**Hand-over note, customer visit**

The customer is a young builder of body lines for small vans. Their first line has to run this autumn, so they want something their own fitters can set up, and mend with catalogue spares. They need a skid shuttle: a low car on floor rails with a powered roller bed, which takes a van body on its skid from one conveyor line and carries it sideways to a parallel one. They expect to order about 20 a year.

**Given by the lines**
- Skid and body: 2,000 kg. The skid is 4,900 mm long, with runners 50 mm wide at 690 mm centres, running 500 mm above the floor.
- The lines are 11,750 mm apart. Facing conveyor ends leave 6.0 m for the car. Free floor along the travel: 16.5 m.
- The conveyors run at 24 m/min, either way.
- 400 V three-phase, 24 V, fieldbus and a two-channel stop circuit arrive at floor level by the middle of the track.

**What it must do**
- Move one body every 100 s, empty return included.
- Line up within 5 mm before the skid rolls, and never travel while a skid bridges to the line.
- If the controls fail at full speed, laden, stop without damage.
- Stand on the existing concrete, up to 10 mm out of level, with no pit. The hall is dry, with weld spatter and dust.

**Installation and service**
- Two fitters lay the track from a trolley: no length over 150 kg. The hall's hoist lifts 1,000 kg.
- A running wheel must be changeable without the hoist.

**Price and maker**

It is a mid-priced product; it must not look or cost like a special machine. The maker is a steel fabricator. Their press brake folds up to 6 m, and nobody will pay for press dies or casting patterns at this volume.

---

## What the skid and the takt ask for

I allow 1,100 kg for the car, so 3,100 kg rolls when laden. A crossing at 0.495 m/s takes 11,750 / 495 = 24 s, or about 26 s with ramps and a slow approach. A skid moves about 5,450 mm onto the bed; at 0.4 m/s with ramps that is about 16 s. One cycle is 2 × 26 + 2 × 16 = 84 s.

- Travel: 3,100 × 0.4 m/s² + about 460 N rolling drag = 1,700 N.
- Conveying: 2,000 × 0.5 m/s² + about 390 N drag = 1,390 N at the treads.

## A car much wider than it is long

The skid lies across the travel, so the car is 5.4 m wide on a wheelbase of 1,474 mm. That shapes most of the choices.

| Choice | Taken | Rejected, and why |
|---|---|---|
| Rails | Two outer rails 3,850 mm apart and a centre guide rail | Two rails, guided on one: drag at the far wheels acts 3,850 mm from the guide, against 1,925 mm |
| Bed height | Bed between the beams | Bed on top of the beams: runners at 298 + 215 = 513 mm, not 500 |
| Travel drive | One gearmotor, two cardan shafts | A motor at each side: both must be kept in step electrically |
| Conveying drive | One gearmotor, toothed belts | A motor on each roller: five motors, brakes and cables |
| Supply | Energy chain | Conductor line: bus and stop signals need a second link |

Each long beam is 100 × 150 × 5 mm tube. On its own, resting only on the outer rails with half of 3,100 kg spread along it, it would sag about 4.5 mm. Two steel support wheels therefore run on the centre rail. That rail lies 1.5 mm low, so the driven tyres load first. The remaining 3 mm of sag would put about 4 kN on each support wheel and leave about 5.7 kN on each outer wheel. The bed's side frames stiffen the beams, so the support wheels should carry less. If the centre rail carried nothing, an outer wheel would average 7.6 kN. A skid just clear of the conveyor stands 550 mm off centre: 2,000 × (0.5 + 550 / 3,850) / 2 + 275 = 918 kg on a wheel rated for 1,000 kg. The load while it bridges must be worked out before release.

Eight steel wheels grip the flanks of the centre rail. If one driven tyre slips, the other can get the drive's whole peak of 4.25 kN: 4.25 × 1,925 / 1,850 = 4.4 kN sideways at each end of the car.

## Rails that two people can lay

The outer rails are 100 × 50 mm flat bar on feet 592 mm apart (618 mm at the track's ends). With 9 kN between two feet, 9,000 × 592³ / (48 × 210,000 × 1.04 × 10⁶) = 0.18 mm of sag. Five foot pitches make 116 kg of bar and about 16 kg of feet; six would pass 150 kg. Joints are cut at 45°, so a tyre crosses them gradually.

Each foot has a floor plate and an upper plate. Two bolts lift the upper plate, and nuts below and above lock it on bonded anchors. It can go up 25 mm, and down 14 mm (12.5 mm at the centre rail).

## Driving wheels nearly four metres apart

A 1.5 kW gearmotor with ratio 27 and two outputs stands over the centre rail. It gives 10.1 × 27 × 0.95 = 259 N m, or 2,880 N at the 90 mm wheel radius, against 1,700 N needed. Two laden tyres at a friction of 0.3 hold 2 × 5.7 × 0.3 = 3.4 kN, less when braking towards the rear: I need the body's centre of gravity for that sum. The outputs lie 80 mm above the wheel axes, so the cardan shafts run at about 3.5°.

Beside the wheel its shaft steps down to 30 mm: 4,500 N × 47 mm / 2,651 mm³ = 80 MPa in bending there. The whole peak torque, if the other tyre slips, adds 383 N m / 5,301 mm³ = 72 MPa in torsion. C45 yields at about 300 MPa, but the step has no radius yet: set one and calculate its fatigue strength.

## Ten treads from one motor

Five rollers at 1,064 mm pitch all lie under a centred skid. Each has two 125 mm treads. Those on one side run between flanges that leave 6 mm on each side of the runner, and eight upright rollers guide the skid from outside.

A 0.75 kW gearmotor with ratio 23 gives 5.1 × 23 × 0.95 = 111 N m; 1,390 × 0.0625 = 87 N m is needed. On the 43.3 mm pitch radius the motor belt pulls about 2.5 kN rated and 3.8 kN at the peak. I take about 4.2 kN as the limit of a 50 mm high-power belt.

## Knowing where the car and the skid are

- Steel flags at each station mark the slowing zone, a stop window of ±3 mm and a limit 15 mm beyond the line. The rollers run only inside the window.
- Light sensors 63 mm inside each end of the bed must be clear before travel.
- The limit switch cuts the travel drive past the bus. The 10 N m brake gives 10 × 27 / 0.09 = 3,000 N. With drag, and about 350 kg for the motor's inertia, that is 1.0 m/s², so the car stops in about 122 mm, plus 20 mm of delay. There are 160 mm to the buffers.

A 12 mm and a 10 mm cable run through the chain in a floor tray, then inside the rear beam to the isolator, which feeds the controller. The bed motor's cable lies in a duct. Tray, rails, carriage and bed have their own earth leads.

## Pieces, materials and processes

At 20 cars a year everything made in-house comes from stock sections, sheet and bar, except the moulded treads.

| Pieces | Material | Process and what it asks |
|---|---|---|
| Rails, beams, cross tubes, bed seats | S235 | Sawn and drilled, from bar and tube |
| Feet, gussets, wheel boxes, tray strips | S235 | Laser-cut; flat, threads tapped |
| Side frames, hoods, guide plates, trays, duct | S235 | Laser-cut and folded; under 6 m |
| Shafts, axles, guide and support wheels | C45 | Turned; keyways milled |
| Roller tubes | S355 | Drawn tube with turned seats |
| Roller hubs | S235 | Turned; grooved for the tread |
| Treads | TPU | Moulded onto the hubs |
| Side rollers, wipers | Acetal | Rollers turned; wipers cut from sheet |
| Spacers | S235 | Turned, zinc plated |

Gearmotors, cardan shafts, tyred wheels, flange bearings, belts, pulleys, buffers, chain and electrics are bought.

## Laying, building, mending

1. Lay the rails loose as a drilling template, set the anchors, then level, starting with the centre rail.
2. Weld the carriage. Bolt the four wheel units under their hoods.
3. Bolt the bed frame square. Hook in the rollers one by one with their endless belts.
4. Lower carriage and bed separately: about 650 kg and 450 kg, where the whole car would overload the hoist.

For a wheel change, a jack screw bears on the rail. It has 47 mm of travel and closes a 32 mm gap, so it lifts the car 15 mm. Four M16 bolts release the wheel unit, which slides out along the rail; a driven one also has its cardan flange to undo.

## Check against the brief

| Target | Verdict |
|---|---|
| 2,000 kg skid at 500 mm height, 690 mm track | Sizes met: 437.5 + 62.5 = 500 mm, 2 × 345 = 690 mm; roller axles and bed frame to be calculated, then load test to follow |
| 6.0 m between conveyor ends | Met: 5.40 m over the bolt heads |
| 16.5 m of floor | Met: 14.55 m |
| Lines 11,750 mm apart | Met: travel is −185 to 11,925 mm between buffers |
| 24 m/min conveying | Met: 23.9 m/min |
| 100 s per body | 84 s calculated; to be tested |
| Line-up within 5 mm | Rollers enabled only within ±3 mm; repeatability to be tested |
| No travel with a bridging skid | Interlocked, but a light sensor blinded by dust reads clear: it needs a self-check; to be tested |
| Safe stop after a control failure | 142 of 160 mm calculated if the tyres grip, buffers behind; to be tested |
| Floor 10 mm out of level | Met: +25 / −12.5 mm at worst; anchors go 125 mm deep, so slab thickness to be asked |
| 150 kg track lengths | Met: about 132 kg |
| 1,000 kg hoist | Met on estimated masses; to be weighed |
| Wheel change without hoist | Met for the four tyred wheels: 15 mm lift; support and guide wheels to be tried |
| Supply at the middle of the track | Met: connector in the tray, within 10 mm of the middle |
| Weld spatter and dust | Sealed bearings, wipers at the rails; to be tested |
| Folds up to 6 m, no press dies or casting patterns | Met: longest fold 5.39 m; the treads do need a mould, its cost still to be agreed |
| Middle price | Not costed; quotes needed |
| Running this autumn | Not shown; delivery dates needed |
| Catalogue spares | Missed for treads, wipers, guide and support wheels, side rollers: choose bought ones or stock spares |

Weak spots still open:
- The motor belt has only about 10% in hand at the peak: its maker must confirm the limit, or the inverter's peak comes down.
- Changing a long belt means lifting rollers out, because the belts are endless.
- The chain bends the 12 mm cable at 80 / 12 = 6.7 diameters, so it needs a cable rated for that.
- On an oily rail the tyres may slide under the brake, and the buffers take over: 3,100 × 0.495² / 2 = 380 J, to be checked against their data sheet.
- The 1.5 mm step of the centre rail depends on careful levelling.

design.py (build123d, millimetres) builds the pieces and their assembly, and ends with product, the parts list, where each made piece names the folder of its shop programs. Part 1 of 5:

FILE: design.py
"""Skid shuttle: a car with a five-roller bed that travels sideways on three floor rails.

X runs along the rails, Y along the bed. The front of the car (-X) carries the travel drive,
and the drive side of the bed; the rear (+X) is the open side, with the electrics.
"""

import math
from functools import cache

from build123d import *


X, Y, Z = Vector(1, 0, 0), Vector(0, 1, 0), Vector(0, 0, 1)
BOTH = (-1, 1)
STANDING = (Align.CENTER, Align.CENTER, Align.MIN)

# ---- Standard parts
PITCH = {5: 0.8, 6: 1, 8: 1.25, 10: 1.5, 12: 1.75, 14: 2, 16: 2, 20: 1.5}  # M20 is the fine thread of a cable gland
CLEAR = {5: 5.5, 6: 6.6, 8: 9, 10: 11, 12: 13.5, 16: 17.5}
HEX_HEAD = {5: (8, 3.5), 8: (13, 5.3), 10: (16, 6.4), 12: (18, 7.5), 14: (21, 8.8), 16: (24, 10)}  # across flats, height
CAP_HEAD = {5: (8.5, 4), 6: (10, 5), 8: (13, 6), 10: (16, 8)}  # diameter, key
BUTTON_HEAD = {5: (9.5, 2.75, 3), 8: (14, 4.4, 5)}  # diameter, height, key
NUT_H = {5: 4.7, 8: 6.8, 10: 8.4, 12: 10.8, 16: 14.8}
LOCK_COLLAR = {5: (7.5, 1.5), 8: (12.2, 2.4), 10: (15, 3), 12: (16.9, 3.6)}  # diameter, height
WASHER = {5: (5.3, 10, 1), 8: (8.4, 16, 1.6), 10: (10.5, 20, 2), 12: (13, 24, 2.5), 16: (17, 30, 3)}  # bore, outside, thickness
END_WASHER, THICK_WASHER, WIDE_WASHER, FLAG_WASHER = (10.5, 37, 5), (10.5, 24, 4), (8.4, 24, 2), (5.3, 15, 2)
FLANGE_NUT = (16, 34.5, 2.4)  # DIN 6923 M16: height, flange, its edge
SHIM_T = 1  # the nominal pack in a welded or bolted fork: 0 to 2, as the fork measures
SLOTTED_SHIM, SHIM_RING = (50, 13), (10.1, 16, SHIM_T)  # side and slot; DIN 988
SPRING_PIN = (5, 24, 1, 0.6)  # ISO 8752: diameter, length, wall, slot
B6203, B6205 = (17, 24.4, 40, 12), (25, 33.6, 52, 15)  # bore, inner ring, outside, width
BEARING_PLAY, HOUSING_GRIP = 0.01, 0.02  # the standing inner rings slide on g6 seats; the turning outer rings are tight in N7 bores
END_PLAY, SHOULDER_GAP = 0.5, 1  # on a fixed axle, outside and inside each inner ring: no error of length loads the balls
ACETAL_GRIP = 0.1  # stays tight when warm
KEY_8, KEY_10 = (8, 7, 4), (10, 8, 5)  # DIN 6885 A: width, height, depth in the shaft
KEY_RISE, KEY_EDGE = 3.3, 0.3  # the hub's keyway over the shaft; the key's chamfer
LEAD = 1  # lead-in chamfers
CLINCH_HOLE, CLINCH_SHANK, CLINCH_D, CLINCH_H = 6.4, 0.9, 8.7, 2  # M5
EARTH_LUG = (9.5, 1.7, 18, 5.5, 3.8)  # palm's width and thickness, reach, tube, bore

# ---- Track
RAIL_Y, RAIL_TOP = 1925, 110
RAIL_W, GUIDE_RAIL_W, RAIL_H, MITRE = 100, 45, 50, 45
FOOT_PITCH, FEET_A_RAIL, RAILS = 592, 5, 4
RAIL_L, RAIL_END_L = FEET_A_RAIL * FOOT_PITCH, 1355
TRACK_START = -1405
TRACK_L = RAILS * RAIL_L + 2 * RAIL_END_L
TRACK_END, FIRST_JOINT = TRACK_START + TRACK_L, TRACK_START + RAIL_END_L
END_FOOT = 145  # from the end of the track
FOOT_W, FOOT_T, FOOT_R, FOOT_L, GUIDE_FOOT_L = 90, 15, 10, 300, 440
FOOT_Z = RAIL_TOP - RAIL_H - FOOT_T
STUD_IN, LEVELLER_IN = 40, 80  # from the ends of a foot
STUD_L = 120  # the bonded anchors go 125 on into the concrete, but are drawn down to the floor only
STUD_HOLE, STUD_SLOT = 22, 32  # the anchors' drill of 18 passes, and a rail shifts 8 to either side
LEVELLER_D, LEVELLER_L = 14, 70
GUIDE_DROP = 1.5  # the centre rail lies low: its steel wheels bear only as the car sags, and the driven tyres keep their load
FOOT_XS = [TRACK_START + END_FOOT, *(FIRST_JOINT + k * FOOT_PITCH for k in range(-1, RAILS * FEET_A_RAIL + 2)), TRACK_END - END_FOOT]

# ---- End stops, from the end of the rail's top
STOP_TOE, STOP_FACE, STOP_H, STOP_W, STOP_T, STOP_BEND, STOP_CORNER = 45, 175, 228, 116, 10, 12, 30
STOP_BOLT_X, STOP_BOLT_Y, STOP_SLOT_X, STOP_SLOT_L, STOP_THREAD = 103, 30, 93, 66, 24
STOP_GUSSET_L, STOP_GUSSET_H, STOP_GUSSET_T = 78, 180, 6
BUFFER_Z, BUFFER_PLATE_T, BUFFER_STUD = 280, 4, 25
STOP_BUFFER_D, STOP_BUFFER_L, CAR_BUFFER_D, CAR_BUFFER_L = 100, 63, 110, 125

# ---- Chain tray and energy chain
TRAY_X, TRAY_Y, TRAYS, TRAY_L, TRAY_GAP = 945, -2526, 6, 2000, 6
TRAY_W, TRAY_H, TRAY_T = 145, 72, 2  # inside as high as both runs of the chain, and 5 wider
STRIP_L, STRIP_W, STRIP_T, STRIP_PITCH, STRIPS, STRIP_HOLE_Y = 250, 40, 8, 470, 5, 105
STRIP_XS = [(k - STRIPS // 2) * STRIP_PITCH for k in range(STRIPS)]
WELD_SLOT = (100, 10)  # in the tray's floor, over each strip
SPLICE_L, SPLICE_W = 60, 160
TRAY_FLOOR = STRIP_T + TRAY_T
GLIDES, GLIDE_L, LAST_GLIDE_L, GLIDE_W = 4, 1000, 860, 136
GLIDE_PITCH = (TRAY_L + TRAY_GAP) / 2
CHAIN_W, CHAIN_H, CHAIN_R, CHAIN_PITCH, CHAIN_CHEEK, CHAIN_BAR, CHAIN_BAR_T = 136, 35, 80, 46, 10, 20, 4
CHAIN_BEND_X, UPPER_LINKS, LOWER_LINKS, BEND_LINKS = 6990, 137, 22, 5
CHAIN_CAR_X, CHAIN_FIXED_X = CHAIN_BEND_X - UPPER_LINKS * CHAIN_PITCH, CHAIN_BEND_X - LOWER_LINKS * CHAIN_PITCH
ANCHOR_L, ANCHOR_LEDGE = 210, 105  # the plate under the fixed end and the supply plug
ANCHOR_X = CHAIN_FIXED_X + CHAIN_PITCH - ANCHOR_L / 2
CHAIN_Z = TRAY_FLOOR + CHAIN_H / 2 + CHAIN_R
GLIDE_H = CHAIN_H  # level with the lower run, so that the upper run meets no step
CHAIN_SCREW_Y, CHAIN_CABLE_Y, CHAIN_CABLE_DS = 42, 14, (12, 10)
SUPPLY_PLUG, SUPPLY_PLUG_X = (60, 64, 32), ANCHOR_X - 42  # lower than the glide plates
SUPPLY_SCREWS = [(SUPPLY_PLUG_X + s * CHAIN_SCREW_Y, 0) for s in BOTH]
CHAIN_SCREWS = [(CHAIN_FIXED_X + CHAIN_PITCH / 2, s * CHAIN_SCREW_Y) for s in BOTH]
TRAY_XS = [TRAY_X + TRAY_L / 2 + k * (TRAY_L + TRAY_GAP) for k in range(TRAYS)]
FEED_TRAY, FEED_WINDOW, FEED_Z = 2, (50, 24), 22  # the line's plug comes in through the wall
TRAY_EARTH = (SUPPLY_PLUG_X - 35, -52)
RAIL_EARTH_X, RAIL_EARTH_DOWN, BOND_Y, BOND_PITCH = 135, 42, 90, 15  # a lug low on each rail, and its mate on the ledge of the chain anchor
BOND_X = FIRST_JOINT + RAILS // 2 * RAIL_L + RAIL_EARTH_X
BONDS = [(BOND_X + k * BOND_PITCH, BOND_Y) for k in (-1, 0, 1)]

# ---- Station plates
STATION_X, STATION_Y, STATION_PITCH = 719, -1037, 11600
DECK_L, DECK_W, DECK_T, DECK_Z = 980, 490, 5, 96
DECK_ANGLE, DECK_ANGLE_L, DECK_ANGLE_Y = (45, 30, 5), 1060, 242  # width, height, wall
DECK_SCREW_XS, DECK_SCREW_Y = (-455, 0, 455), 224
DECK_BAR_W, DECK_BAR_L, DECK_BAR_T, DECK_BAR_X = 80, 500, 8, 532
DECK_STUD_X, DECK_STUD_Y, DECK_STUD_L = 550, 228, 125
PAD_L, PAD_W, PAD_T, PAD_OFFSET = 130, 100, 12, 25
LONG_FLAG, SHORT_FLAG, FLAG_T, FLAG_SCREW_IN = (700, 70), (340, 50), 20, 30  # 12 under the sensors; bars and deck lie 29 and 32 under, out of their range
FLAG_HOLE = 9  # each flag shifts 2 either way under its washers
READ_X, FLAG_EDGES = 75, (-3, 3, 15)  # towards the nearer end of the track: the sensors when the bed is in line; from there, the stop, code and limit flags
LONG_FLAG_X, SHORT_FLAG_XS = -40, [READ_X + edge + SHORT_FLAG[0] / 2 for edge in FLAG_EDGES]
LANES = (-176, -87, 21, 110, 192)  # slow down for the near station, for the far one; stop; code for "past the line"; limit
LINE_PITCH = 11750  # from one stop of the car to the other

# ---- Carriage
BEAM, BEAM_L, BEAM_X, BEAM_TOP, CAP_T = (100, 150, 5, 10), 5260, 540, 298, 5  # width, height, wall, corner
BEAM_Z, BEAM_BOTTOM = BEAM_TOP - BEAM[1] / 2, BEAM_TOP - BEAM[1]
BEAM_IN, BEAM_OUT = BEAM_X - BEAM[0] / 2, BEAM_X + BEAM[0] / 2
WELD_GAP = 0.2
BEAM_PLAY, BEAM_LEAD = 1.5, 5  # each side of a beam, in the saddles of hoods and cheeks: for the tube's tolerance and the frame's shrinkage
JACK_SLEEVE, SLEEVE_YS = (18, 22, BEAM[1]), (-RAIL_Y, 0)  # keeps the cables in the rear beam off the jack screws
CROSS, CROSS_Z = (80, 80, 4, 8), 200
SEAT_YS = (-2335, -1305, -255, 330, 1370, 2440)  # the cross tubes that carry the bed
SEAT_W, SEAT_L, SEAT_H, SEAT_SCREW, SEAT_THREAD = 40, 130, 45, 45, 24
GUSSET_L, GUSSET_W, GUSSET_TIP, GUSSET_T = 120, 70, 25, 8
JACK_PAD, JACK_PAD_T, JACK_L, JACK_HEAD_Z = 65, 20, 300, 442
CABLE_RAIL, CABLE_RAIL_L, CABLE_RAIL_Y, CABLE_RAIL_Z = (30, 15, 2), 1000, 740, 176
HOOK_L, HOOK_DROP, HOOK_BAR, HOOK_T, HOOK_HEEL = 100, 40, 16, 12, 30
TOW_W, TOW_T, TOW_BEND, TOW_H = 150, 6, 8, 70
TOW_TOP = CHAIN_Z + CHAIN_R - CHAIN_H / 2

# ---- Wheel units, from the wheel's axis with X outward
WHEEL_X, WHEEL_D, WHEEL_W, TYRE_T = 737, 180, 65, 12
WHEEL_Z = RAIL_TOP + WHEEL_D / 2
HOUSING_W, HOUSING_T, HOUSING_BEND, HOUSING_TOP, HOUSING_NOSE, HOUSING_HOOK = 264, 8, 10, 160, 175, 25
HOUSING_SKIRT, HOUSING_KNEE = 60, -29
BOX_L, BOX_W, BOX_T, BOX_TOP_T, BOX_BOTTOM, BOX_BOLT, BOX_BORE = 240, 124, 15, 20, -84, 38, 46
BOX_TOP = HOUSING_TOP - HOUSING_T - BOX_TOP_T
BOX_NOTCH, BOX_NOTCH_XS, BOX_LEDGE = (30, 12), (-88, -35, 35, 88), 5
BOX_STOP = (200, 20, 10)
BEARING_PINS = [(-42, 16), (42, 16)]
UCFL_L, UCFL_W, UCFL_BOLTS, UCFL_HOLE, UCFL_FLANGE, UCFL_H, UCFL_MID = 148, 80, 117, 16, 14, 31, 18  # UCFL206
INSERT_D, INSERT_W, INSERT_RING, INSERT_START, INSERT_END, GRUB_IN = 62, 19, 39.7, 2.1, 40.2, 5
GRUB_WAYS = [X.rotate(Axis.Z, s * 120) for s in BOTH]
SHAFT_D, SHAFT_PLAY, IDLER_HALF, SHAFT_THREAD = 30, 0.02, 104, 26
WHEEL_SEAT_D, WHEEL_PRESS, HUB_PRESS = 35, 0.05, 0.03  # the wheel on s6; either fit passes about 450 N m by friction, against 191 at the peak
HUB_BORE = SHAFT_D - SHAFT_PLAY - HUB_PRESS  # U7, as the gear's shaft is bought and a bearing slides over the wheel's; at 180 C the hubs slide on
WHEEL_KEY, HUB_KEY, HUB_KEY_AT = (*KEY_10, 56), (*KEY_8, 36), 21
WHEEL_PLAY = 0.3  # each side, for the width of the welded box
WHEEL_SPACER = (SHAFT_D + 0.2, 38, BOX_W / 2 + INSERT_START - WHEEL_W / 2 - WHEEL_PLAY)  # bore, outside, length
HUB_D, HUB_L, HUB_FLANGE_D, HUB_FLANGE_T, HUB_PCD, HUB_RECESS_D, HUB_RECESS = 56, 56, 100, 10, 84, 40, 12
HUB_BOLTS = PolarLocations(HUB_PCD / 2, 6).locations
SPIGOT_D, SPIGOT_H, SPIGOT_PLAY = 57, 2, 0.05
HUB_START = BOX_W / 2 + INSERT_END
HUB_SEAT_L = HUB_L - HUB_RECESS - 1  # the gear's shaft ends short, so that the end screw draws the hub against its shoulder
WIPER_W, WIPER_T, WIPER_H, GUIDE_WIPER_H, WIPER_Z, WIPER_SCREW_Y = 110, 15, 70, 50, 112, 18
WIPER_SCREW_Z, GUIDE_WIPER_SCREW_Z = 155, 130

# ---- Centre guide
CHEEK_Y, CHEEK_T, CHEEK_TIP, CHEEK_TOP, CHEEK_WAIST, CHEEK_HORN, CHEEK_GAP = 110, 10, 806, 322, 246, 765, 42
BRIDGE_W, BRIDGE_T = 110, 12
PLATE_TOP, PLATE_T, PLATE_BEND, PLATE_W, PLATE_SHOULDER, PLATE_NOSE, NOSE_W, NOSE_Z = 168, 10, 12, 250, 1002, 1030, 130, 113
GUIDE_WHEEL_D, GUIDE_WHEEL_H, GUIDE_WHEEL_Z, GUIDE_WHEEL_XS = 95, 30, 80, (875, 975)
GUIDE_WHEEL_Y = (GUIDE_RAIL_W + GUIDE_WHEEL_D) / 2
CARRIER, CARRIER_X, CARRIER_Y = (170, 80, 30), 925, 88
CARRIER_BOLT_X, CARRIER_BOLT_Y, CARRIER_SLOT = 52, 102, 19
WING_NOTCH, WING_NOTCH_X = (24, 12), 25  # width and depth; from the middle of the carrier
CARRIER_Z = PLATE_TOP - PLATE_T - CARRIER[2]
CARRIER_THREADS = [(x - CARRIER_X, GUIDE_WHEEL_Y - CARRIER_Y) for x in GUIDE_WHEEL_XS] + [(s * CARRIER_BOLT_X, CARRIER_BOLT_Y - CARRIER_Y) for s in BOTH]
COLLAR_D, RIB_BORE = 23, 35  # shoulders for the inner and the outer ring of a 6203
SLEEVE_COLLAR = CARRIER_Z - GUIDE_WHEEL_Z - GUIDE_WHEEL_H
SLEEVE_SHORT = 1  # the bolt clamps both inner rings and their spacer against the sleeve's collar
GUIDE_SPACER = (B6203[0] + 0.2, COLLAR_D, GUIDE_WHEEL_H - 2 * B6203[3])
SUPPORT_X, SUPPORT_W, SUPPORT_HUB_D, SUPPORT_HUB_L = 340, 45, 80, 60
SUPPORT_SPACER = (B6205[0] + 0.2, 32, CHEEK_Y - SHIM_T - END_PLAY - SUPPORT_HUB_L / 2)

# ---- Travel drive, from the output's axis with X towards the motor
GEAR_X, GEAR_H, TRAVEL_RATIO = 690, 112, 27
GEAR_Z = PLATE_TOP + GEAR_H
GEAR_BACK, GEAR_FRONT, GEAR_TOP, GEAR_W, GEAR_SHOULDER, GEAR_SEAL_D = -75, 100, 68, 130, 86, 40
GEAR_FEET = [(x, y) for x in (-50, 70) for y in (-48, 48)]
MOTOR_DROP, MOTOR_D, MOTOR_FLANGE, MOTOR_FINS, MOTOR_COWL, MOTOR_END = 18, 170, 125, 170, 360, 506
TERMINAL_BOX = (268, 392, 140, 146)  # from, to, width, top over the motor's axis
COWL_SCREW_IN, FLANGE_SCREW_R = 14, 72
MOTOR_BEARING, END_WINDING, STATOR_SLOTS = (25.1, 52, 15), 26, 24  # both motors
GEAR_ROOM, GEAR_BOSS, GEAR_BEARING, GEAR_SEAL = 45, 75, (GEAR_SEAL_D + 0.1, 68, 15), (GEAR_SEAL_D, 62, 8)
SEAL_WALL, SEAL_GRIP = 2, 0.4
YOKE_REACH, YOKE_FLANGE_T, YOKE_IN, YOKE_OUT, YOKE_W, TRUNNION_D = 48, 8, 22, 33, 32, 19
CARDAN_D, SPLINE_D, SPLINE_L = 45, 55, 330
INNER_JOINT = Vector(-GEAR_X, GEAR_SHOULDER + HUB_L + YOKE_REACH, GEAR_Z)
OUTER_JOINT = Vector(-WHEEL_X, RAIL_Y - HUB_START - HUB_L - YOKE_REACH, WHEEL_Z)
CARDAN_L = (OUTER_JOINT - INNER_JOINT).length
FORK = (OUTER_JOINT - INNER_JOINT).cross(Y).normalized()  # all four flange yokes lie in this phase

# ---- Bed frame
BED_L, BED_BOTTOM, BED_TOP, WEB_X, FLANGE_X, FRAME_T = 5390, 285, 485, 405, 450, 5
FRAME_SCREW_X, LONG_BEND = 432, 7  # the long pieces are folded with one radius
ROLLER_PITCH, ROLLERS, CONVEY_Z = 1064, 5, 500
ROLLER_YS = [(k - ROLLERS // 2) * ROLLER_PITCH for k in range(ROLLERS)]
TIE_YS = [y + ROLLER_PITCH / 2 for y in ROLLER_YS[:-1]]
TIE_W, TIE_H, TIE_SCREW = 125, 45, 35
MOTOR_TIE, MOTOR_TIE_Y, MOTOR_TIE_SCREW = (150, 50, FRAME_T, 10), 2290, 50  # a closed section, which the belt can't twist
FLANGE_HOLE_YS = (2560, 2665)
SLOT_Z, SLOTS = 425, ((1610, 2030), (2230, 2612))  # the sensors slide in these
ANGLE_LEG, ANGLE_T, ANGLE_L, ANGLE_FAR, ANGLE_NEAR, ANGLE_PITCH = 80, 8, 120, 60, 24, 80
ANGLE_Z = {-1: 382, 1: 362}
ANGLE_Y = BED_L / 2 - FRAME_T
END_LIP = 35
END_HOLES = [(x, z) for x in (-301, 301, 381) for z in (342, 422)]
END_ROW_XS, END_ROW_ZS, END_SLIT = (-164, 189), (312, 449), 4  # a slit joins the first row's holes, and takes the guard's tongue
TAB_HOLE_PITCH = 65
RATING_PLATE, RATING_Y, RATING_Z = (140, 115, 1), -150, 362
GUARD_X, GUARD_LIP, GUARD_T, GUARD_PLAY = -165, -120, 2, 2
GUARD_L = 2 * (ANGLE_Y - GUARD_PLAY)
GUARD_SCREW_XS, GUARD_SLOT_W, GUARD_GAP, SLOT_PLATE_H = (-185, -380), 60, 9, 30
COVER_L, COVER_T, COVER_EDGE = ROLLER_PITCH - 2, 2, -448
COVER_PLAY = 2  # round the side guides, which stay set when a cover comes off
WINDOW = (76, 94)  # the nip at the tread stays under 5
SIGHT_D, SIGHT_X, SIGHT_Y, PLUG_HEAD, PLUG_DEEP = 25, -333, 465, (30, 1.5), 9.5
COVER_SCREWS_OUT = [(-FRAME_SCREW_X, y) for y in (-515, -140, 140, 515)]
COVER_SCREWS_IN = [(-140, y) for y in (-515, -215, 215, 515)]
DUCT_X, DUCT_W, DUCT_H, DUCT_T, DUCT_FROM, DUCT_TO, DUCT_INLET_Y = 150, 50, 50, 1.5, -2650, 1750, 730

# ---- Rollers, with Z inward from the outer face of a hub
TREAD_D, TREAD_W, CORE_D, TREAD_X = 125, 62, 110, 345
ROLLER_Z = CONVEY_Z - TREAD_D / 2
RIM_D, RIM_T, RIM_LEAD, BOSS_D, ROLLER_HUB_L = 165, 7, 3, 85, 80
TREAD_RIB, TREAD_RIB_ZS = (6, 2, 0.5), (19, 51)  # the hub's grooves, which the tread fills: width, depth, edge; where they begin
HUB_FACE_X = TREAD_X + TREAD_W / 2 + RIM_T
TUBE_D, TUBE_BORE, TUBE_SEAT_D, TUBE_SEAT_L, TUBE_PRESS, SHOULDER_BORE = 50, 36, 47, 45, 0.06, 44
TUBE_L = 2 * (HUB_FACE_X - ROLLER_HUB_L + TUBE_SEAT_L)
AXLE_D, AXLE_THREAD = 32, 26
AXLE_SLOT = 16  # to set the rollers square and to their pitch
ROLLER_SPACER = (B6205[0] + 0.2, 32, WEB_X - SHIM_T - END_PLAY - HUB_FACE_X)

# ---- Roller drive: HTD 8M
# The motor belt pulls with 2010 N at a laden start, 2540 N rated and 3810 N at the peak; a high-power belt of 50 is good for about 4200 N.
BELT_PITCH, BELT_W, BELT_BACK, BELT_LAND, TEETH = 8, 50, 1.55, 0.68, 34
BELT_TOOTH = [(0.96, 3.17), (2.1, 2.1), (2.9, 0)]  # half a tooth: along the belt, depth
PITCH_R = TEETH * BELT_PITCH / (2 * math.pi)
PULLEY_FACE, PULLEY_RIM, PULLEY_RIM_D, PULLEY_HUB_D, PULLEY_HUB_L, PULLEY_BORE, PULLEY_GAP = 54, 2, 91, 72, 18, 48, 1
PULLEY_X = ROLLER_HUB_L - HUB_FACE_X + PULLEY_GAP
TRACK_PITCH = PULLEY_FACE + PULLEY_RIM
BELT_XS = [PULLEY_X + PULLEY_RIM + PULLEY_FACE / 2 + k * TRACK_PITCH for k in (0, 1)]
PULLEY_SHOULDER_X = PULLEY_X + 2 * TRACK_PITCH + PULLEY_RIM + PULLEY_HUB_L
PULLEY_PRESS = 0.05  # shrunk onto an s6 seat, a roller's pulley passes about 1000 N m; two dog-point screws lock it in holes of the tube
PULLEY_SCREW_X, PULLEY_SCREW_L, DOG_D, DOG_L, DOG_WAYS = PULLEY_SHOULDER_X - PULLEY_HUB_L / 2, 16, 5.5, 4, (X, -Y)  # ISO 4028 M8
IDLER_D, IDLER_W, IDLER_COLLAR, IDLER_STUD = 60, 55, 3, 26
IDLER_LIFT, IDLER_RANGE = 35, 65  # of the lower run: as set it stretches the belt by 2.3, and at most by 8
IDLER_LOW_Z = ROLLER_Z - PITCH_R - BELT_BACK - IDLER_D / 2
IDLER_FACE = IDLER_W / 2 + IDLER_COLLAR
IDLER_BRACKET_W, IDLER_BRACKET_T, IDLER_TOE, IDLER_TOP, IDLER_SCREW_Y = 104, 6, 16, 448, 40
MOTOR_BELT_C, BED_RATIO, BED_GEAR_H, MOTOR_PLATE_T, MOTOR_BASE_T = 224, 23, 75, 10, 12
BED_SHAFT_D, BED_SHAFT_L, BED_SHOULDER, BED_KEY = 30, 57, 5, (*KEY_8, 50)  # the shaft ends short, so that its end screw clamps the pulley
BED_GEAR_X, BED_GEAR_Z = PULLEY_X + TRACK_PITCH + PULLEY_RIM + BED_SHOULDER, BED_BOTTOM + MOTOR_BASE_T + MOTOR_PLATE_T + BED_GEAR_H
BELT_SLOPE = math.degrees(math.asin((ROLLER_Z - BED_GEAR_Z) / MOTOR_BELT_C))
BED_GEAR_Y = ROLLER_YS[-1] + MOTOR_BELT_C * math.cos(math.radians(BELT_SLOPE))
BED_GEAR_L, BED_GEAR_W, BED_GEAR_TOP, BED_GEAR_R, BED_FOOT_W, BED_FOOT_T = 155, 108, 62, 40, 160, 12
BED_MOTOR_D, BED_FINS, BED_COWL, BED_MOTOR_END = 150, 180, 335, 455
BED_BEARING, BED_BEARING_XS, BED_SEAL = (35.1, 72, 17), (10, 67), (35, 62, 7)  # 6207: the first bears 7.3 kN at the peak, of 15.3 static
BED_ROOM = BED_BEARING_XS[1] - BED_BEARING_XS[0] - BED_BEARING[2]
BED_TERMINAL_BOX = (187, 297, 100, 103)
BED_GEAR_FEET = [(x, y) for x in (18, 135) for y in (-67, 67)]
MOTOR_PLATE, MOTOR_BASE = (-105, 170, -126, 143), (-110, 175, -130, 175)  # x and y, from and to, about the gear's face
MOTOR_PLATE_BOLTS, MOTOR_PLATE_SLOT = [(x, y) for x in (-85, 150) for y in (-102, 102)], 27  # a socket reaches each from above
LUG_W, LUG_T, LUG_H, PLATE_LUG_Y, BASE_LUG_Y = 130, 12, 26, 126, 158
TENSION_X, TENSION_Z, TENSION_L = 45, 12, 50  # a screw on each side of the belt: together they tighten it, and singly they square it

# ---- Side guides, for the open side; those of the drive side are turned round
SIDE_GUIDE_YS, SIDE_ROLLER_X, SIDE_ROLLER_D, SIDE_ROLLER_H, BUSH_COLLAR = (-2560, -780, 780, 2560), 420, 82, 74, 2.5
SIDE_SPACER = (*GUIDE_SPACER[:2], SIDE_ROLLER_H - 2 * B6203[3])
RIB_Y, RIB_T, RIB_REACH, RIB_NOTCH, RIB_TABS = 43, 5, 492, (34, 36), ((320, 395), (449, 461))
SIDE_T, SIDE_BASE_W, SIDE_BASE_IN, SIDE_BASE_OUT, SIDE_BOLT_X, SIDE_BOLT_Y, SIDE_SLOT_L = 8, 140, 398, 500, 474, 56, 74
SHELF_Z = BED_TOP - FRAME_T
SIDE_BASE_T = 10
SIDE_BASE_TOP = SHELF_Z + SIDE_T + SIDE_BASE_T
SIDE_ARM_W, SIDE_ARM_BACK, SIDE_ARM_TIP, SIDE_ARM_BEND = 80, 488, 395, 10
SIDE_ARM_TOP = SIDE_BASE_TOP + SIDE_ROLLER_H + 2 * BUSH_COLLAR + SHIM_T + SIDE_T

# ---- Electrics
SENSOR, SENSOR_BASE, SENSOR_GAP, SENSOR_SCREW_Y = 40, 22, 12, 12  # cube, length of its base, gap to the wall
SENSOR_BRACKET_W, SENSOR_BRACKET_T, SENSOR_SHELF, SENSOR_SHELF_L, SENSOR_TAIL, SENSOR_BOLT_Y = 48, 5, 22, 62, 15, 12
SENSOR_BASE_H, SENSOR_SOCKET = 30, SENSOR / 2 + 8
SKID_SENSOR_YS, STATION_SENSOR_Z = (-2262, -1995, 1995, 2262), 195
GAP_SENSOR_X, GAP_LENS = 350, (50, 16)  # behind each end plate, under the skid's runner; the lens: from the wall, diameter
GAP_SCREW_XS = [WEB_X - GAP_SENSOR_X + s * SENSOR_BOLT_Y for s in BOTH]  # on the corner angle
STAND_X, STAND_FROM, STAND_TO, STAND_TOP, STAND_T, STAND_TOE = 493, 150, 700, 497, 5, 578
STAND_BOLTS = [(550, y) for y in range(STAND_FROM + 25, STAND_TO, 100)]
CONTROLLER_Y, CONTROLLER_Z, CONTROLLER_L, CONTROLLER_H, CONTROLLER_BASE, CONTROLLER_D = 505, 425, 350, 160, 45, 125
BOARD, BOARD_T, LID_ROOM = (-148, 148, -40, 66), 1.6, 24  # y and z, from and to
CONTROLLER_SCREWS = [(y, z) for y in (-165, 165) for z in (-30, 50)]
CONTROLLER_PLUGS, PLUG_X, PLUG_L = (-110, -70, 110), 108, 25  # travel motor, encoder, bed motor
ISOLATOR, ISOLATOR_Y, ISOLATOR_Z = (64, 110, 110), 235, 438
ISOLATOR_SCREWS = [(-65, 0), (65, 0)]
DISTRIBUTOR, DISTRIBUTOR_Y, DISTRIBUTOR_SCREWS = (30, 130, 66), -420, (-45, 45)
STATION_BOX_Y, STATION_BOX_Z = -640, 255
PORT_L = 12
SENSOR_PORTS = (-26, -13, 0, 13, 26)  # heights of the sockets in each end of a distributor

# ---- Cable ways and earthing
CLAMP_H, SADDLE_H, CLAMP_REACH, CLAMP_CABLE = 15, 25, 28, (7, 7.5)  # a cable lies so far from the clamp's middle and from the wall
MOTOR_CABLE_DS, CLAMP_GRIP = (12, 7), 0.4
IN_BEAM_X, BEAM_INLET_Y, SUPPLY_APART = 566, -2300, 20  # the supply cables run inside the rear beam
GLAND_YS = [y + s * SUPPLY_APART for y in (BEAM_INLET_Y, ISOLATOR_Y) for s in BOTH]
TRAVEL_CABLE_Y, BED_CABLE_Y = CONTROLLER_Y + sum(CONTROLLER_PLUGS[:2]) / 2, CONTROLLER_Y + CONTROLLER_PLUGS[2]
FRONT_CABLE_Y, CHEEK_CABLE_Z, CHEEK_CLAMP_XS = 142, 192, (220, -220, -770)
SADDLE_YS, SADDLE_Z = (-2070, -1480, -940, 110, 940, 1480, 2070), SLOT_Z - CLAMP_REACH
SLOT_GROMMET, DUCT_GROMMET = (6, CLEAR[8], 13, FRAME_T), (12, 16, 21, DUCT_T)  # bore, hole, outside, wall
GLAND_D, GLAND_THREAD, GLAND_FLATS, GLAND_H, GLAND_BORE = 20, 8, 25, 27, 13  # EN 62444
DUCT_CLIP_X, DUCT_CLIP_YS, CLIP_REACH, CLIP_BORE, CLIP_T = -8, (1020, 1700), 14, 12, 1.5
EARTH_Y, EARTH_BEAM_Z, EARTH_BED_Z, EARTH_GLAND_X, EARTH_THREAD = -880, 250, 370, 52, 10

BUFFER_FACE = WHEEL_X + BOX_L / 2 + CAR_BUFFER_L
TRAVEL = [TRACK_START + STOP_FACE + STOP_BUFFER_L + BUFFER_FACE, TRACK_END - STOP_FACE - STOP_BUFFER_L - BUFFER_FACE]


# ======== Sketches and features that many pieces share

def outline(plane, corners):
    """A closed outline through corners (u, v) or (u, v, radius)."""
    area = sum(a[0] * b[1] - a[1] * b[0] for a, b in zip(corners, [*corners[1:], corners[0]]))
    with BuildSketch(plane, mode=Mode.PRIVATE) as sketch:
        Polygon(*[c[:2] for c in corners[::1 if area > 0 else -1]], align=None)
        for u, v, *radius in corners:
            if radius:
                fillet(sketch.vertices().sort_by_distance((u, v, 0))[0], radius[0])
    return sketch.sketch


def oblong(plane, u0, u1, v0, v1, *radius):
    return outline(plane, [(u0, v0, *radius), (u1, v0, *radius), (u1, v1, *radius), (u0, v1, *radius)])


def folded(plane, path, t, radius):
    """The section of a sheet with square bends: path runs along one face, and the metal lies to its left."""
    points = [Vector(p) for p in path]
    ways = [(b - a).normalized() for a, b in zip(points, points[1:])]
    lefts = [Z.cross(way) * t for way in ways]
    near, far = [path[0]], [tuple(points[0] + lefts[0])[:2]]
    for k in range(1, len(ways)):
        outside = ways[k - 1].cross(ways[k]).Z > 0
        near.append((*path[k], radius + t * outside))
        far.append((*tuple(points[k] + lefts[k - 1] + lefts[k])[:2], radius + t * (not outside)))
    return outline(plane, [*near, path[-1], tuple(points[-1] + lefts[-1])[:2], *far[::-1]])


def trough(plane, width, height, t, radius=None):
    """The section of a folded channel with its back on v = 0; a negative height opens it downward."""
    half = math.copysign(width / 2, height)
    return folded(plane, [(-half, height), (-half, 0), (half, 0), (half, height)], t, radius or t)


def half_section(corners):
    """The section (radius, z) of a round piece about Z."""
    return outline(Plane.XZ, corners)


def holes(plane, spots, d, depth=None):
    """Holes square to the plane: right through, or so deep below it."""
    with Locations(plane), Locations(*spots):
        Cylinder(d / 2, depth or 2 * BED_L, align=(Align.CENTER, Align.CENTER, Align.MAX if depth else Align.CENTER), mode=Mode.SUBTRACT)


def blind_threads(plane, spots, d, depth):
    """Tapped holes, drilled three pitches deeper than their thread."""
    holes(plane, spots, d, depth)
    holes(plane, spots, d - PITCH[d], depth + 3 * PITCH[d])


def slots(plane, spots, length, width, turn=0):
    with BuildSketch(plane, mode=Mode.PRIVATE) as sketch:
        with Locations(*spots):
            SlotOverall(length, width, rotation=turn)
    return sketch.sketch


def keyway(d, middles, key):
    """The floors of keyways in the +X side of a shaft along Z."""
    width, _, sink, length = key
    return slots(Plane.YZ.offset(d / 2 - sink), [(0, middle) for middle in middles], length, width, 90)


def hub_keyway(d, key, start, end):
    block(0, d / 2 + KEY_RISE, -key[0] / 2, key[0] / 2, start, end, Mode.SUBTRACT)


def hexagon(z, across_flats):
    with BuildSketch(Plane.XY.offset(z), mode=Mode.PRIVATE) as sketch:
        RegularPolygon(across_flats / 2, 6, major_radius=False)
    return sketch.sketch


def hollow_section(plane, width, height, wall, corner):
    with BuildSketch(plane, mode=Mode.PRIVATE) as sketch:
        RectangleRounded(width, height, corner)
        RectangleRounded(width - 2 * wall, height - 2 * wall, corner - wall, mode=Mode.SUBTRACT)
    return sketch.sketch


def angle_section(plane, width, height, wall):
    return outline(plane, [(0, 0), (width, 0), (width, wall), (wall, wall), (wall, height), (0, height)])


def block(x0, x1, y0, y1, z0, z1, mode=Mode.ADD):
    with Locations((x0, y0, z0)):
        Box(x1 - x0, y1 - y0, z1 - z0, align=Align.MIN, mode=mode)


def rod(start, way, d, length, mode=Mode.ADD):
    with Locations(Plane(start, z_dir=way)):
        Cylinder(d / 2, length, align=STANDING, mode=mode)


# ======== Track

def rail(width, length, square_start):
    """Rail bar from x = 0; the slanted joints let the wheels pass without a knock."""
    lap = width / 2 * math.tan(math.radians(MITRE))
    first = 0 if square_start else lap
    return outline(Plane.XY, [(-first, -width / 2), (length - lap, -width / 2), (length + lap, width / 2), (first, width / 2)])


@cache
def make_rail():
    with BuildPart() as p:
        extrude(rail(RAIL_W, RAIL_L, False), -RAIL_H)
        blind_threads(Plane.XZ.offset(RAIL_W / 2), [(RAIL_EARTH_X, -RAIL_EARTH_DOWN)], 5, EARTH_THREAD)
    return p.part


@cache
def make_rail_end():
    with BuildPart() as p:
        extrude(rail(RAIL_W, RAIL_END_L, True), -RAIL_H)
        blind_threads(Plane.XY, [(STOP_BOLT_X, s * STOP_BOLT_Y) for s in BOTH], 12, STOP_THREAD)
    return p.part


@cache
def make_guide_rail():
    with BuildPart() as p:
        extrude(rail(GUIDE_RAIL_W, RAIL_L, False), -RAIL_H)
        blind_threads(Plane.XZ.offset(GUIDE_RAIL_W / 2), [(RAIL_EARTH_X, -RAIL_EARTH_DOWN)], 5, EARTH_THREAD)
    return p.part


@cache
def make_guide_rail_end():
    with BuildPart() as p:
        extrude(rail(GUIDE_RAIL_W, RAIL_END_L, True), -RAIL_H)
    return p.part


def foot(length, upper):
    """The two plates of a rail foot: the levelling bolts lift the upper one off the lower, and a nut below and one above lock it on each anchor."""
    anchors = [(0, s * (length / 2 - STUD_IN)) for s in BOTH]
    with BuildPart() as p:
        extrude(oblong(Plane.XY, -FOOT_W / 2, FOOT_W / 2, -length / 2, length / 2, FOOT_R), FOOT_T)
        if upper:
            extrude(slots(Plane.XY, anchors, STUD_SLOT, STUD_HOLE, 90), FOOT_T, mode=Mode.SUBTRACT)
            holes(Plane.XY, [(0, s * (length / 2 - LEVELLER_IN)) for s in BOTH], LEVELLER_D)
        else:
            holes(Plane.XY, anchors, STUD_HOLE)
    return p.part


@cache
def make_foot_plate():
    return foot(FOOT_L, True)


@cache
def make_floor_plate():
    return foot(FOOT_L, False)


@cache
def make_guide_foot_plate():
    return foot(GUIDE_FOOT_L, True)


@cache
def make_guide_floor_plate():
    return foot(GUIDE_FOOT_L, False)


@cache
def make_stop_bracket():
    with BuildPart() as p:
        extrude(folded(Plane.XZ, [(STOP_TOE, 0), (STOP_FACE, 0), (STOP_FACE, STOP_H)], STOP_T, STOP_BEND), STOP_W / 2, both=True)
        fillet(p.edges().filter_by(Axis.X).group_by(Axis.Z)[-1], STOP_CORNER)
        extrude(slots(Plane.XY, [(STOP_SLOT_X, s * STOP_BOLT_Y) for s in BOTH], STOP_SLOT_L, CLEAR[12]), STOP_T, mode=Mode.SUBTRACT)
        holes(Plane.YZ, [(0, BUFFER_Z - RAIL_TOP)], CLEAR[12])
    return p.part


@cache
def make_stop_gusset():
    with BuildPart() as p:
        extrude(outline(Plane.XZ, [(-STOP_GUSSET_L, 2), (0, 2, STOP_BEND), (0, STOP_GUSSET_H), (-STOP_T, STOP_GUSSET_H)]), STOP_GUSSET_T / 2, both=True)
    return p.part


def tray(feed):
    with BuildPart() as p:
        extrude(trough(Plane.YZ, TRAY_W, TRAY_H, TRAY_T), TRAY_L / 2, both=True)
        extrude(slots(Plane.XY, [(x, 0) for x in STRIP_XS], *WELD_SLOT, 90), TRAY_T, mode=Mode.SUBTRACT)
        if feed:
            middle = TRAY_XS[FEED_TRAY]
            with BuildSketch(Plane.XZ), Locations((SUPPLY_PLUG_X - middle, FEED_Z)):
                RectangleRounded(*FEED_WINDOW, 3)
            extrude(amount=-TRAY_W, mode=Mode.SUBTRACT)
            holes(Plane.XY, [(x - middle, y) for x, y in SUPPLY_SCREWS + CHAIN_SCREWS], CLEAR[6])
            holes(Plane.XY, [(TRAY_EARTH[0] - middle, TRAY_EARTH[1])], CLEAR[5])
    return p.part


@cache
def make_tray():
    return tray(False)


@cache
def make_feed_tray():
    return tray(True)


@cache
def make_tray_splice():
    """Welded under each joint: it keeps the walls flush, and carries the earth from tray to tray."""
    with BuildPart() as p:
        extrude(oblong(Plane.XY, -SPLICE_L / 2, SPLICE_L / 2, -SPLICE_W / 2, SPLICE_W / 2, 4), STRIP_T)
    return p.part


@cache
def make_tray_strip():
    with BuildPart() as p:
        extrude(oblong(Plane.XY, -STRIP_W / 2, STRIP_W / 2, -STRIP_L / 2, STRIP_L / 2, 3), STRIP_T)
        holes(Plane.XY, [(0, s * STRIP_HOLE_Y) for s in BOTH], CLEAR[10])
    return p.part


def glide(length):
    """A pan, upside down in the tray, on which the chain's upper run slides."""
    wall = 3 * TRAY_T  # the corners stay open beside the bends
    with BuildPart() as p:
        extrude(trough(Plane.YZ, GLIDE_W, -GLIDE_H, TRAY_T), length / 2 - wall, both=True)
        extrude(trough(Plane.XZ, length, -GLIDE_H, TRAY_T), GLIDE_W / 2 - wall, both=True)
    return p.part


@cache
def make_glide_plate():
    return glide(GLIDE_L)


@cache
def make_short_glide_plate():
    return glide(LAST_GLIDE_L)


@cache
def make_chain_anchor():
    """The middle strip of the feed tray, widened for the threads of the chain, the supply plug and the earth lugs."""
    strip = TRAY_XS[FEED_TRAY] - ANCHOR_X
    with BuildPart() as p:
        extrude(oblong(Plane.XY, -ANCHOR_L / 2, ANCHOR_L / 2, -CHAIN_W / 2, ANCHOR_LEDGE, 5), STRIP_T)
        extrude(oblong(Plane.XY, strip - STRIP_W / 2, strip + STRIP_W / 2, -STRIP_L / 2, STRIP_L / 2, 3), STRIP_T)
        holes(Plane.XY, [(strip, s * STRIP_HOLE_Y) for s in BOTH], CLEAR[10])
        holes(Plane.XY, [(x - ANCHOR_X, y) for x, y in SUPPLY_SCREWS + CHAIN_SCREWS], 6)
        holes(Plane.XY, [(x - ANCHOR_X, y) for x, y in (TRAY_EARTH, *BONDS)], 5)
    return p.part


def flag_screws(x, y, size):
    return [(x + s * (size[0] / 2 - FLAG_SCREW_IN), y) for s in BOTH]


def station_screws(k):
    """The flags' screws on the near (0) or the far station (1)."""
    short = [spot for x, y in zip(SHORT_FLAG_XS, LANES[2:]) for spot in flag_screws(BOTH[k] * x, y, SHORT_FLAG)]
    return flag_screws(BOTH[k] * LONG_FLAG_X, LANES[k], LONG_FLAG) + short


@cache
def make_station_deck():
    with BuildPart() as p:
        extrude(oblong(Plane.XY, -DECK_L / 2, DECK_L / 2, -DECK_W / 2, DECK_W / 2, 3), DECK_T)
        holes(Plane.XY, [(x, s * DECK_SCREW_Y) for x in DECK_SCREW_XS for s in BOTH], CLEAR[5])
        holes(Plane.XY, station_screws(0) + station_screws(1), 5)
    return p.part


@cache
def make_station_angle():
    with BuildPart() as p:
        extrude(angle_section(Plane.YZ, *DECK_ANGLE), DECK_ANGLE_L / 2, both=True)
        holes(Plane.XY, [(x, DECK_ANGLE_Y - DECK_SCREW_Y) for x in DECK_SCREW_XS], 5)
    return p.part


@cache
def make_station_bar():
    with BuildPart() as p:
        extrude(oblong(Plane.XY, -DECK_BAR_W / 2, DECK_BAR_W / 2, -DECK_BAR_L / 2, DECK_BAR_L / 2, 5), DECK_BAR_T)
        holes(Plane.XY, [(DECK_STUD_X - DECK_BAR_X, y) for y in (-DECK_STUD_Y, 0, DECK_STUD_Y)], CLEAR[12])
    return p.part


@cache
def make_station_pad():
    with BuildPart() as p:
        extrude(oblong(Plane.XY, PAD_OFFSET - PAD_L / 2, PAD_OFFSET + PAD_L / 2, -PAD_W / 2, PAD_W / 2, FOOT_R), PAD_T)
        holes(Plane.XY, [(0, 0)], 12)
        holes(Plane.XY, [(PAD_L / 2, s * PAD_W / 4) for s in BOTH], CLEAR[12])
    return p.part


def flag(size):
    with BuildPart() as p:
        Box(*size, FLAG_T, align=STANDING)
        holes(Plane.XY, flag_screws(0, 0, size), FLAG_HOLE)
    return p.part


@cache
def make_slow_flag():
    return flag(LONG_FLAG)


@cache
def make_stop_flag():
    return flag(SHORT_FLAG)


# ======== Carriage

BEAM_ABOVE, BEAM_UNDER, BEAM_BEHIND = Plane.XY.offset(BEAM[1] / 2), Plane.YX.offset(BEAM[1] / 2), Plane.YZ.offset(BEAM[0] / 2)


def front_beam_threads():
    """M5, for a cable clamp: face and spots."""
    return [(BEAM_UNDER, [(FRONT_CABLE_Y - CLAMP_REACH, 0)])]


def rear_beam_threads():
    """M5, for the stand, the earth leads, the cable clamps, the station sensors and their distributor: faces and spots."""
    return [(BEAM_ABOVE, [(x - BEAM_X, y) for x, y in STAND_BOLTS] + [(0, EARTH_Y)]),
            (BEAM_UNDER, [(y - CLAMP_REACH, 0) for y in (TRAVEL_CABLE_Y, BED_CABLE_Y)]),
            (BEAM_BEHIND, [(STATION_Y + lane + s * SENSOR_BOLT_Y, STATION_SENSOR_Z - BEAM_Z) for lane in LANES for s in BOTH]),
            (BEAM_BEHIND, [(STATION_BOX_Y + y, STATION_BOX_Z - BEAM_Z) for y in DISTRIBUTOR_SCREWS] + [(ISOLATOR_Y, EARTH_BEAM_Z - BEAM_Z)])]


def beam(threads, sleeve_ys=(), gland_ys=()):
    with BuildPart() as p:
        extrude(hollow_section(Plane.XZ, *BEAM), BEAM_L / 2, both=True)
        for y in (-RAIL_Y, 0, RAIL_Y):  # for the jack screws; those without a sleeve also vent the beam
            holes(Plane.XY, [(0, y)], JACK_SLEEVE[1] if y in sleeve_ys else CLEAR[16])
        for y in gland_ys:
            holes(BEAM_BEHIND, [(y, 0)], GLAND_D, BEAM[2])
        for face, spots in threads:
            holes(face, spots, 5, BEAM[2])
    return p.part


@cache
def make_front_beam():
    return beam(front_beam_threads())


@cache
def make_rear_beam():
    return beam(rear_beam_threads(), SLEEVE_YS, GLAND_YS)


@cache
def make_beam_cap():
    width, height, wall, corner = BEAM
    with BuildPart() as p:
        with BuildSketch():
            RectangleRounded(width - wall, height - wall, corner - wall / 2)
        extrude(amount=CAP_T)
    return p.part


@cache
def make_cross_tube():
    with BuildPart() as p:
        extrude(hollow_section(Plane.YZ, *CROSS), BEAM_IN, both=True)
        holes(Plane.XY.offset(CROSS[2] - CROSS[1] / 2), [(0, 0)], CLEAR[6], CROSS[2])  # vent
    return p.part


@cache
def make_frame_gusset():
    with BuildPart() as p:
        extrude(outline(Plane.XY, [(0, 0), (GUSSET_L, 0), (GUSSET_L, GUSSET_TIP, 10), (0, GUSSET_W)]), GUSSET_T / 2, both=True)
    return p.part


@cache
def make_bed_seat():
    """Its threads are spotted through the squared bed, and cut in the welded carriage."""
    with BuildPart() as p:
        block(-SEAT_W / 2, SEAT_W / 2, -SEAT_L / 2, SEAT_L / 2, -SEAT_H, 0)
        blind_threads(Plane.XY, [(0, s * SEAT_SCREW) for s in BOTH], 10, SEAT_THREAD)
    return p.part


def saddle(middle, bottom, top):
    """The corners of a slot that drops over a beam, from the inner side to the outer."""
    half = BEAM[0] / 2 + BEAM_PLAY
    side = [(half + BEAM_LEAD, bottom), (half, bottom + BEAM_LEAD), (half, top)]
    return [(middle - x, z) for x, z in side] + [(middle + x, z) for x, z in side[::-1]]


@cache
def make_wheel_housing():
    """A folded hood that saddles the beam; the wheel box hangs under its nose."""
    top, bottom, tail = BEAM_TOP - WHEEL_Z, BEAM_BOTTOM - WHEEL_Z, BEAM_IN - WHEEL_X - HOUSING_HOOK
    half = HOUSING_W / 2
    side = [(HOUSING_NOSE, HOUSING_TOP), (HOUSING_NOSE, HOUSING_SKIRT, 8), (HOUSING_KNEE, HOUSING_SKIRT, 25), (BEAM_OUT - WHEEL_X + HOUSING_HOOK, bottom),
            *saddle(BEAM_X - WHEEL_X, bottom, top)[::-1], (tail, bottom), (tail, HOUSING_TOP)]
    with BuildPart() as p:
        path = [(half, bottom), (half, HOUSING_TOP), (-half, HOUSING_TOP), (-half, bottom)]
        extrude(folded(Plane.YZ.offset(tail), path, HOUSING_T, HOUSING_BEND), HOUSING_NOSE - tail)
        extrude(outline(Plane.XZ, side), half, both=True, mode=Mode.INTERSECT)
        holes(Plane.XY, [(a * BOX_BOLT, b * BOX_BOLT) for a in BOTH for b in BOTH] + [(BEAM_X - WHEEL_X, 0)], CLEAR[16])
    return p.part


@cache
def make_housing_back():
    """Closes the hood behind the beam, astride the cross tube."""
    half, top, relief, notch = HOUSING_W / 2 - HOUSING_T - WELD_GAP, WHEEL_Z + HOUSING_TOP - HOUSING_T, HOUSING_BEND, CROSS[0] / 2 + 1
    side = [(notch, CROSS_Z + notch, 5), (notch, BEAM_BOTTOM), (half, BEAM_BOTTOM), (half, top - relief), (half - relief, top)]
    with BuildPart() as p:
        extrude(outline(Plane.YZ, side + [(-y, *rest) for y, *rest in side[::-1]]), HOUSING_T)
    return p.part


@cache
def make_box_stop():
    """Set along the car's line of travel and welded under a hood, last of all: the wheel box is bolted with its top against it."""
    with BuildPart() as p:
        Box(*BOX_STOP, align=STANDING)
    return p.part


@cache
def make_jack_sleeve():
    bore, outside, length = JACK_SLEEVE
    with BuildPart() as p:
        Cylinder(outside / 2, length, align=STANDING)
        holes(Plane.XY, [(0, 0)], bore)
    return p.part


@cache
def make_jack_pad():
    with BuildPart() as p:
        with BuildSketch():
            RectangleRounded(JACK_PAD, JACK_PAD, FOOT_R)
        extrude(amount=JACK_PAD_T)
        holes(Plane.XY, [(0, 0)], 16)
    return p.part

@cache
def make_cheek():
    """One of the two plates beside the centre rail: it saddles both beams and dips under the gear's output."""
    dip, neck = GEAR_Z - CHEEK_GAP, BEAM_IN - HOUSING_HOOK
    half = [*saddle(BEAM_X, PLATE_TOP, BEAM_TOP), (CHEEK_TIP, PLATE_TOP), (CHEEK_TIP, CHEEK_WAIST, 30),
            (CHEEK_HORN, CHEEK_TOP, 20), (GEAR_X + CHEEK_GAP, CHEEK_TOP, 15),
            (GEAR_X + CHEEK_GAP, dip, 40), (GEAR_X - CHEEK_GAP, dip, 40), (GEAR_X - CHEEK_GAP, CHEEK_TOP, 15), (neck, CHEEK_TOP, 10), (neck, CHEEK_WAIST, 10)]
    with BuildPart() as p:
        extrude(outline(Plane.XZ, half + [(-x, *rest) for x, *rest in half[::-1]]), CHEEK_T / 2, both=True)
        holes(Plane.XZ, [(s * SUPPORT_X, WHEEL_Z) for s in BOTH], CLEAR[12])
        holes(Plane.XZ, [(x, CHEEK_CABLE_Z + CLAMP_REACH) for x in CHEEK_CLAMP_XS], 5)
    return p.part


@cache
def make_bridge():
    with BuildPart() as p:
        Box(BRIDGE_W, 2 * (CHEEK_Y - WELD_GAP), BRIDGE_T, align=STANDING)
        holes(Plane.XY, [(0, 0)], CLEAR[16])
    return p.part


@cache
def make_guide_plate():
    """Carries the guide wheels and a wiper; the front one also carries the travel gearmotor."""
    with BuildPart() as p:
        extrude(folded(Plane.XZ, [(PLATE_NOSE, NOSE_Z), (PLATE_NOSE, PLATE_TOP), (BEAM_OUT, PLATE_TOP)], PLATE_T, PLATE_BEND), NOSE_W / 2, both=True)
        wings = [(BEAM_OUT, -PLATE_W / 2), (PLATE_SHOULDER, -PLATE_W / 2, 10), (PLATE_SHOULDER, PLATE_W / 2, 10), (BEAM_OUT, PLATE_W / 2)]
        extrude(outline(Plane.XY.offset(PLATE_TOP), wings), -PLATE_T)
        with BuildSketch(Plane.XY.offset(PLATE_TOP)), Locations((CARRIER_X, 0)), GridLocations(2 * WING_NOTCH_X, PLATE_W, 2, 2):
            RectangleRounded(WING_NOTCH[0], 2 * WING_NOTCH[1], 5)
        extrude(amount=-PLATE_T, mode=Mode.SUBTRACT)
        spots = [(CARRIER_X + a * CARRIER_BOLT_X, b * CARRIER_BOLT_Y) for a in BOTH for b in BOTH]
        extrude(slots(Plane.XY.offset(PLATE_TOP), spots, CARRIER_SLOT, CLEAR[10], 90), -PLATE_T, mode=Mode.SUBTRACT)
        holes(Plane.XY, [(GEAR_X + x, y) for x, y in GEAR_FEET], CLEAR[10])
        holes(Plane.YZ, [(s * WIPER_SCREW_Y, GUIDE_WIPER_SCREW_Z) for s in BOTH], 8)
    return p.part


@cache
def make_guide_carrier():
    with BuildPart() as p:
        Box(*CARRIER, align=STANDING)
        holes(Plane.XY, CARRIER_THREADS, 10)
    return p.part


@cache
def make_cable_rail():
    with BuildPart() as p:
        extrude(trough(Plane.XZ, *CABLE_RAIL), CABLE_RAIL_L / 2, both=True)
    return p.part


@cache
def make_cable_hook():
    with BuildPart() as p:
        corners = [(HOOK_HEEL, 0), (HOOK_HEEL, -HOOK_T), (0, -HOOK_T, 6), (0, -HOOK_DROP, 7), (-HOOK_L, -HOOK_DROP, 7), (-HOOK_L, HOOK_BAR - HOOK_DROP, 7),
                   (-HOOK_BAR, HOOK_BAR - HOOK_DROP, 6), (-HOOK_BAR, 0)]
        extrude(outline(Plane.XZ, corners), HOOK_T / 2, both=True)
    return p.part


@cache
def make_tow_bracket():
    reach = CHAIN_CAR_X + CHAIN_PITCH - BEAM_OUT
    with BuildPart() as p:
        extrude(folded(Plane.XZ, [(0, TOW_H), (0, -TOW_T), (reach, -TOW_T)], TOW_T, TOW_BEND), TOW_W / 2, both=True)
        holes(Plane.XY, [(reach - CHAIN_PITCH / 2, s * CHAIN_SCREW_Y) for s in BOTH], 6)
    return p.part


@cache
def make_controller_stand():
    with BuildPart() as p:
        path = [(STAND_X, STAND_TOP), (STAND_X, BEAM_TOP), (STAND_TOE, BEAM_TOP)]
        extrude(folded(Plane.XZ.offset(-STAND_TO), path, STAND_T, STAND_T), STAND_TO - STAND_FROM)
        holes(Plane.XY, STAND_BOLTS, CLEAR[5])
        holes(Plane.YZ, [(CONTROLLER_Y + y, CONTROLLER_Z + z) for y, z in CONTROLLER_SCREWS], 5)
        holes(Plane.YZ, [(ISOLATOR_Y + y, ISOLATOR_Z + z) for y, z in ISOLATOR_SCREWS], 5)
    return p.part


# ======== Wheel units

@cache
def make_box_side():
    with BuildPart() as p:
        block(-BOX_L / 2, BOX_L / 2, -BOX_T / 2, BOX_T / 2, BOX_BOTTOM, BOX_TOP)
        with Locations(*[(x, 0, BOX_BOTTOM) for x in BOX_NOTCH_XS]):
            Box(BOX_NOTCH[0], BOX_T, BOX_NOTCH[1], align=STANDING, mode=Mode.SUBTRACT)
        holes(Plane.XZ, [(0, 0)], BOX_BORE)
        holes(Plane.XZ, [(s * UCFL_BOLTS / 2, 0) for s in BOTH], 14)  # UCFL206
        holes(Plane.XZ, BEARING_PINS, SPRING_PIN[0])  # drilled in line through the welded box, from the face and the edge of its top
    return p.part


@cache
def make_box_end():
    with BuildPart() as p:
        block(-BOX_T / 2, BOX_T / 2, BOX_T - BOX_W / 2, BOX_W / 2 - BOX_T, BOX_BOTTOM, BOX_TOP)
        holes(Plane.YZ, [(0, BUFFER_Z - WHEEL_Z)], 12)
        holes(Plane.YZ, [(s * WIPER_SCREW_Y, WIPER_SCREW_Z - WHEEL_Z) for s in BOTH], 8)
    return p.part


@cache
def make_box_top():
    with BuildPart() as p:
        Box(BOX_L - 2 * BOX_LEDGE, BOX_W - 2 * BOX_LEDGE, BOX_TOP_T, align=STANDING)  # leaves a ledge for the weld
        holes(Plane.XY, [(a * BOX_BOLT, b * BOX_BOLT) for a in BOTH for b in BOTH], 16)
    return p.part


def wiper(height, screw_z):
    with BuildPart() as p:
        extrude(oblong(Plane.YZ, -WIPER_W / 2, WIPER_W / 2, 0, height, 4), WIPER_T)
        holes(Plane.YZ, [(s * WIPER_SCREW_Y, screw_z - WIPER_Z) for s in BOTH], CLEAR[8])
    return p.part


@cache
def make_wiper():
    return wiper(WIPER_H, WIPER_SCREW_Z)


@cache
def make_guide_wiper():
    return wiper(GUIDE_WIPER_H, GUIDE_WIPER_SCREW_Z)


IDLER_KEYWAYS = [(WHEEL_SEAT_D, 0, WHEEL_KEY)]  # seat, middle, key
DRIVE_KEYWAYS = IDLER_KEYWAYS + [(SHAFT_D, HUB_START + HUB_KEY_AT, HUB_KEY)]


def wheel_shaft(end, keyways, tapped):
    """Along Z from the wheel's middle, with the keyways towards X."""
    r, seat, half = (SHAFT_D - SHAFT_PLAY) / 2, (WHEEL_SEAT_D + WHEEL_PRESS) / 2, WHEEL_W / 2

    def side(length):
        return [(seat, half - 2 * LEAD), (seat - LEAD / 2, half), (r, half), (r, length - LEAD), (r - LEAD, length), (0, length)]

    with BuildPart() as p:
        revolve(half_section(side(end) + [(radius, -z) for radius, z in side(IDLER_HALF)[::-1]]))
        for d, middle, key in keyways:
            extrude(keyway(d, [middle], key), d, mode=Mode.SUBTRACT)
        if tapped:
            blind_threads(Plane.XY.offset(end), [(0, 0)], 10, SHAFT_THREAD)
    return p.part


@cache
def make_drive_shaft():
    """Its end washer seats on the shaft, and secures the pressed hub."""
    return wheel_shaft(HUB_START + HUB_L - HUB_RECESS, DRIVE_KEYWAYS, True)


@cache
def make_idler_shaft():
    return wheel_shaft(IDLER_HALF, IDLER_KEYWAYS, False)


def spacer(bore, outside, length):
    with BuildPart() as p:
        Cylinder(outside / 2, length, align=STANDING)
        holes(Plane.XY, [(0, 0)], bore)
        chamfer(p.edges().filter_by(GeomType.CIRCLE), LEAD / 2)
    return p.part


@cache
def make_wheel_spacer():
    return spacer(*WHEEL_SPACER)
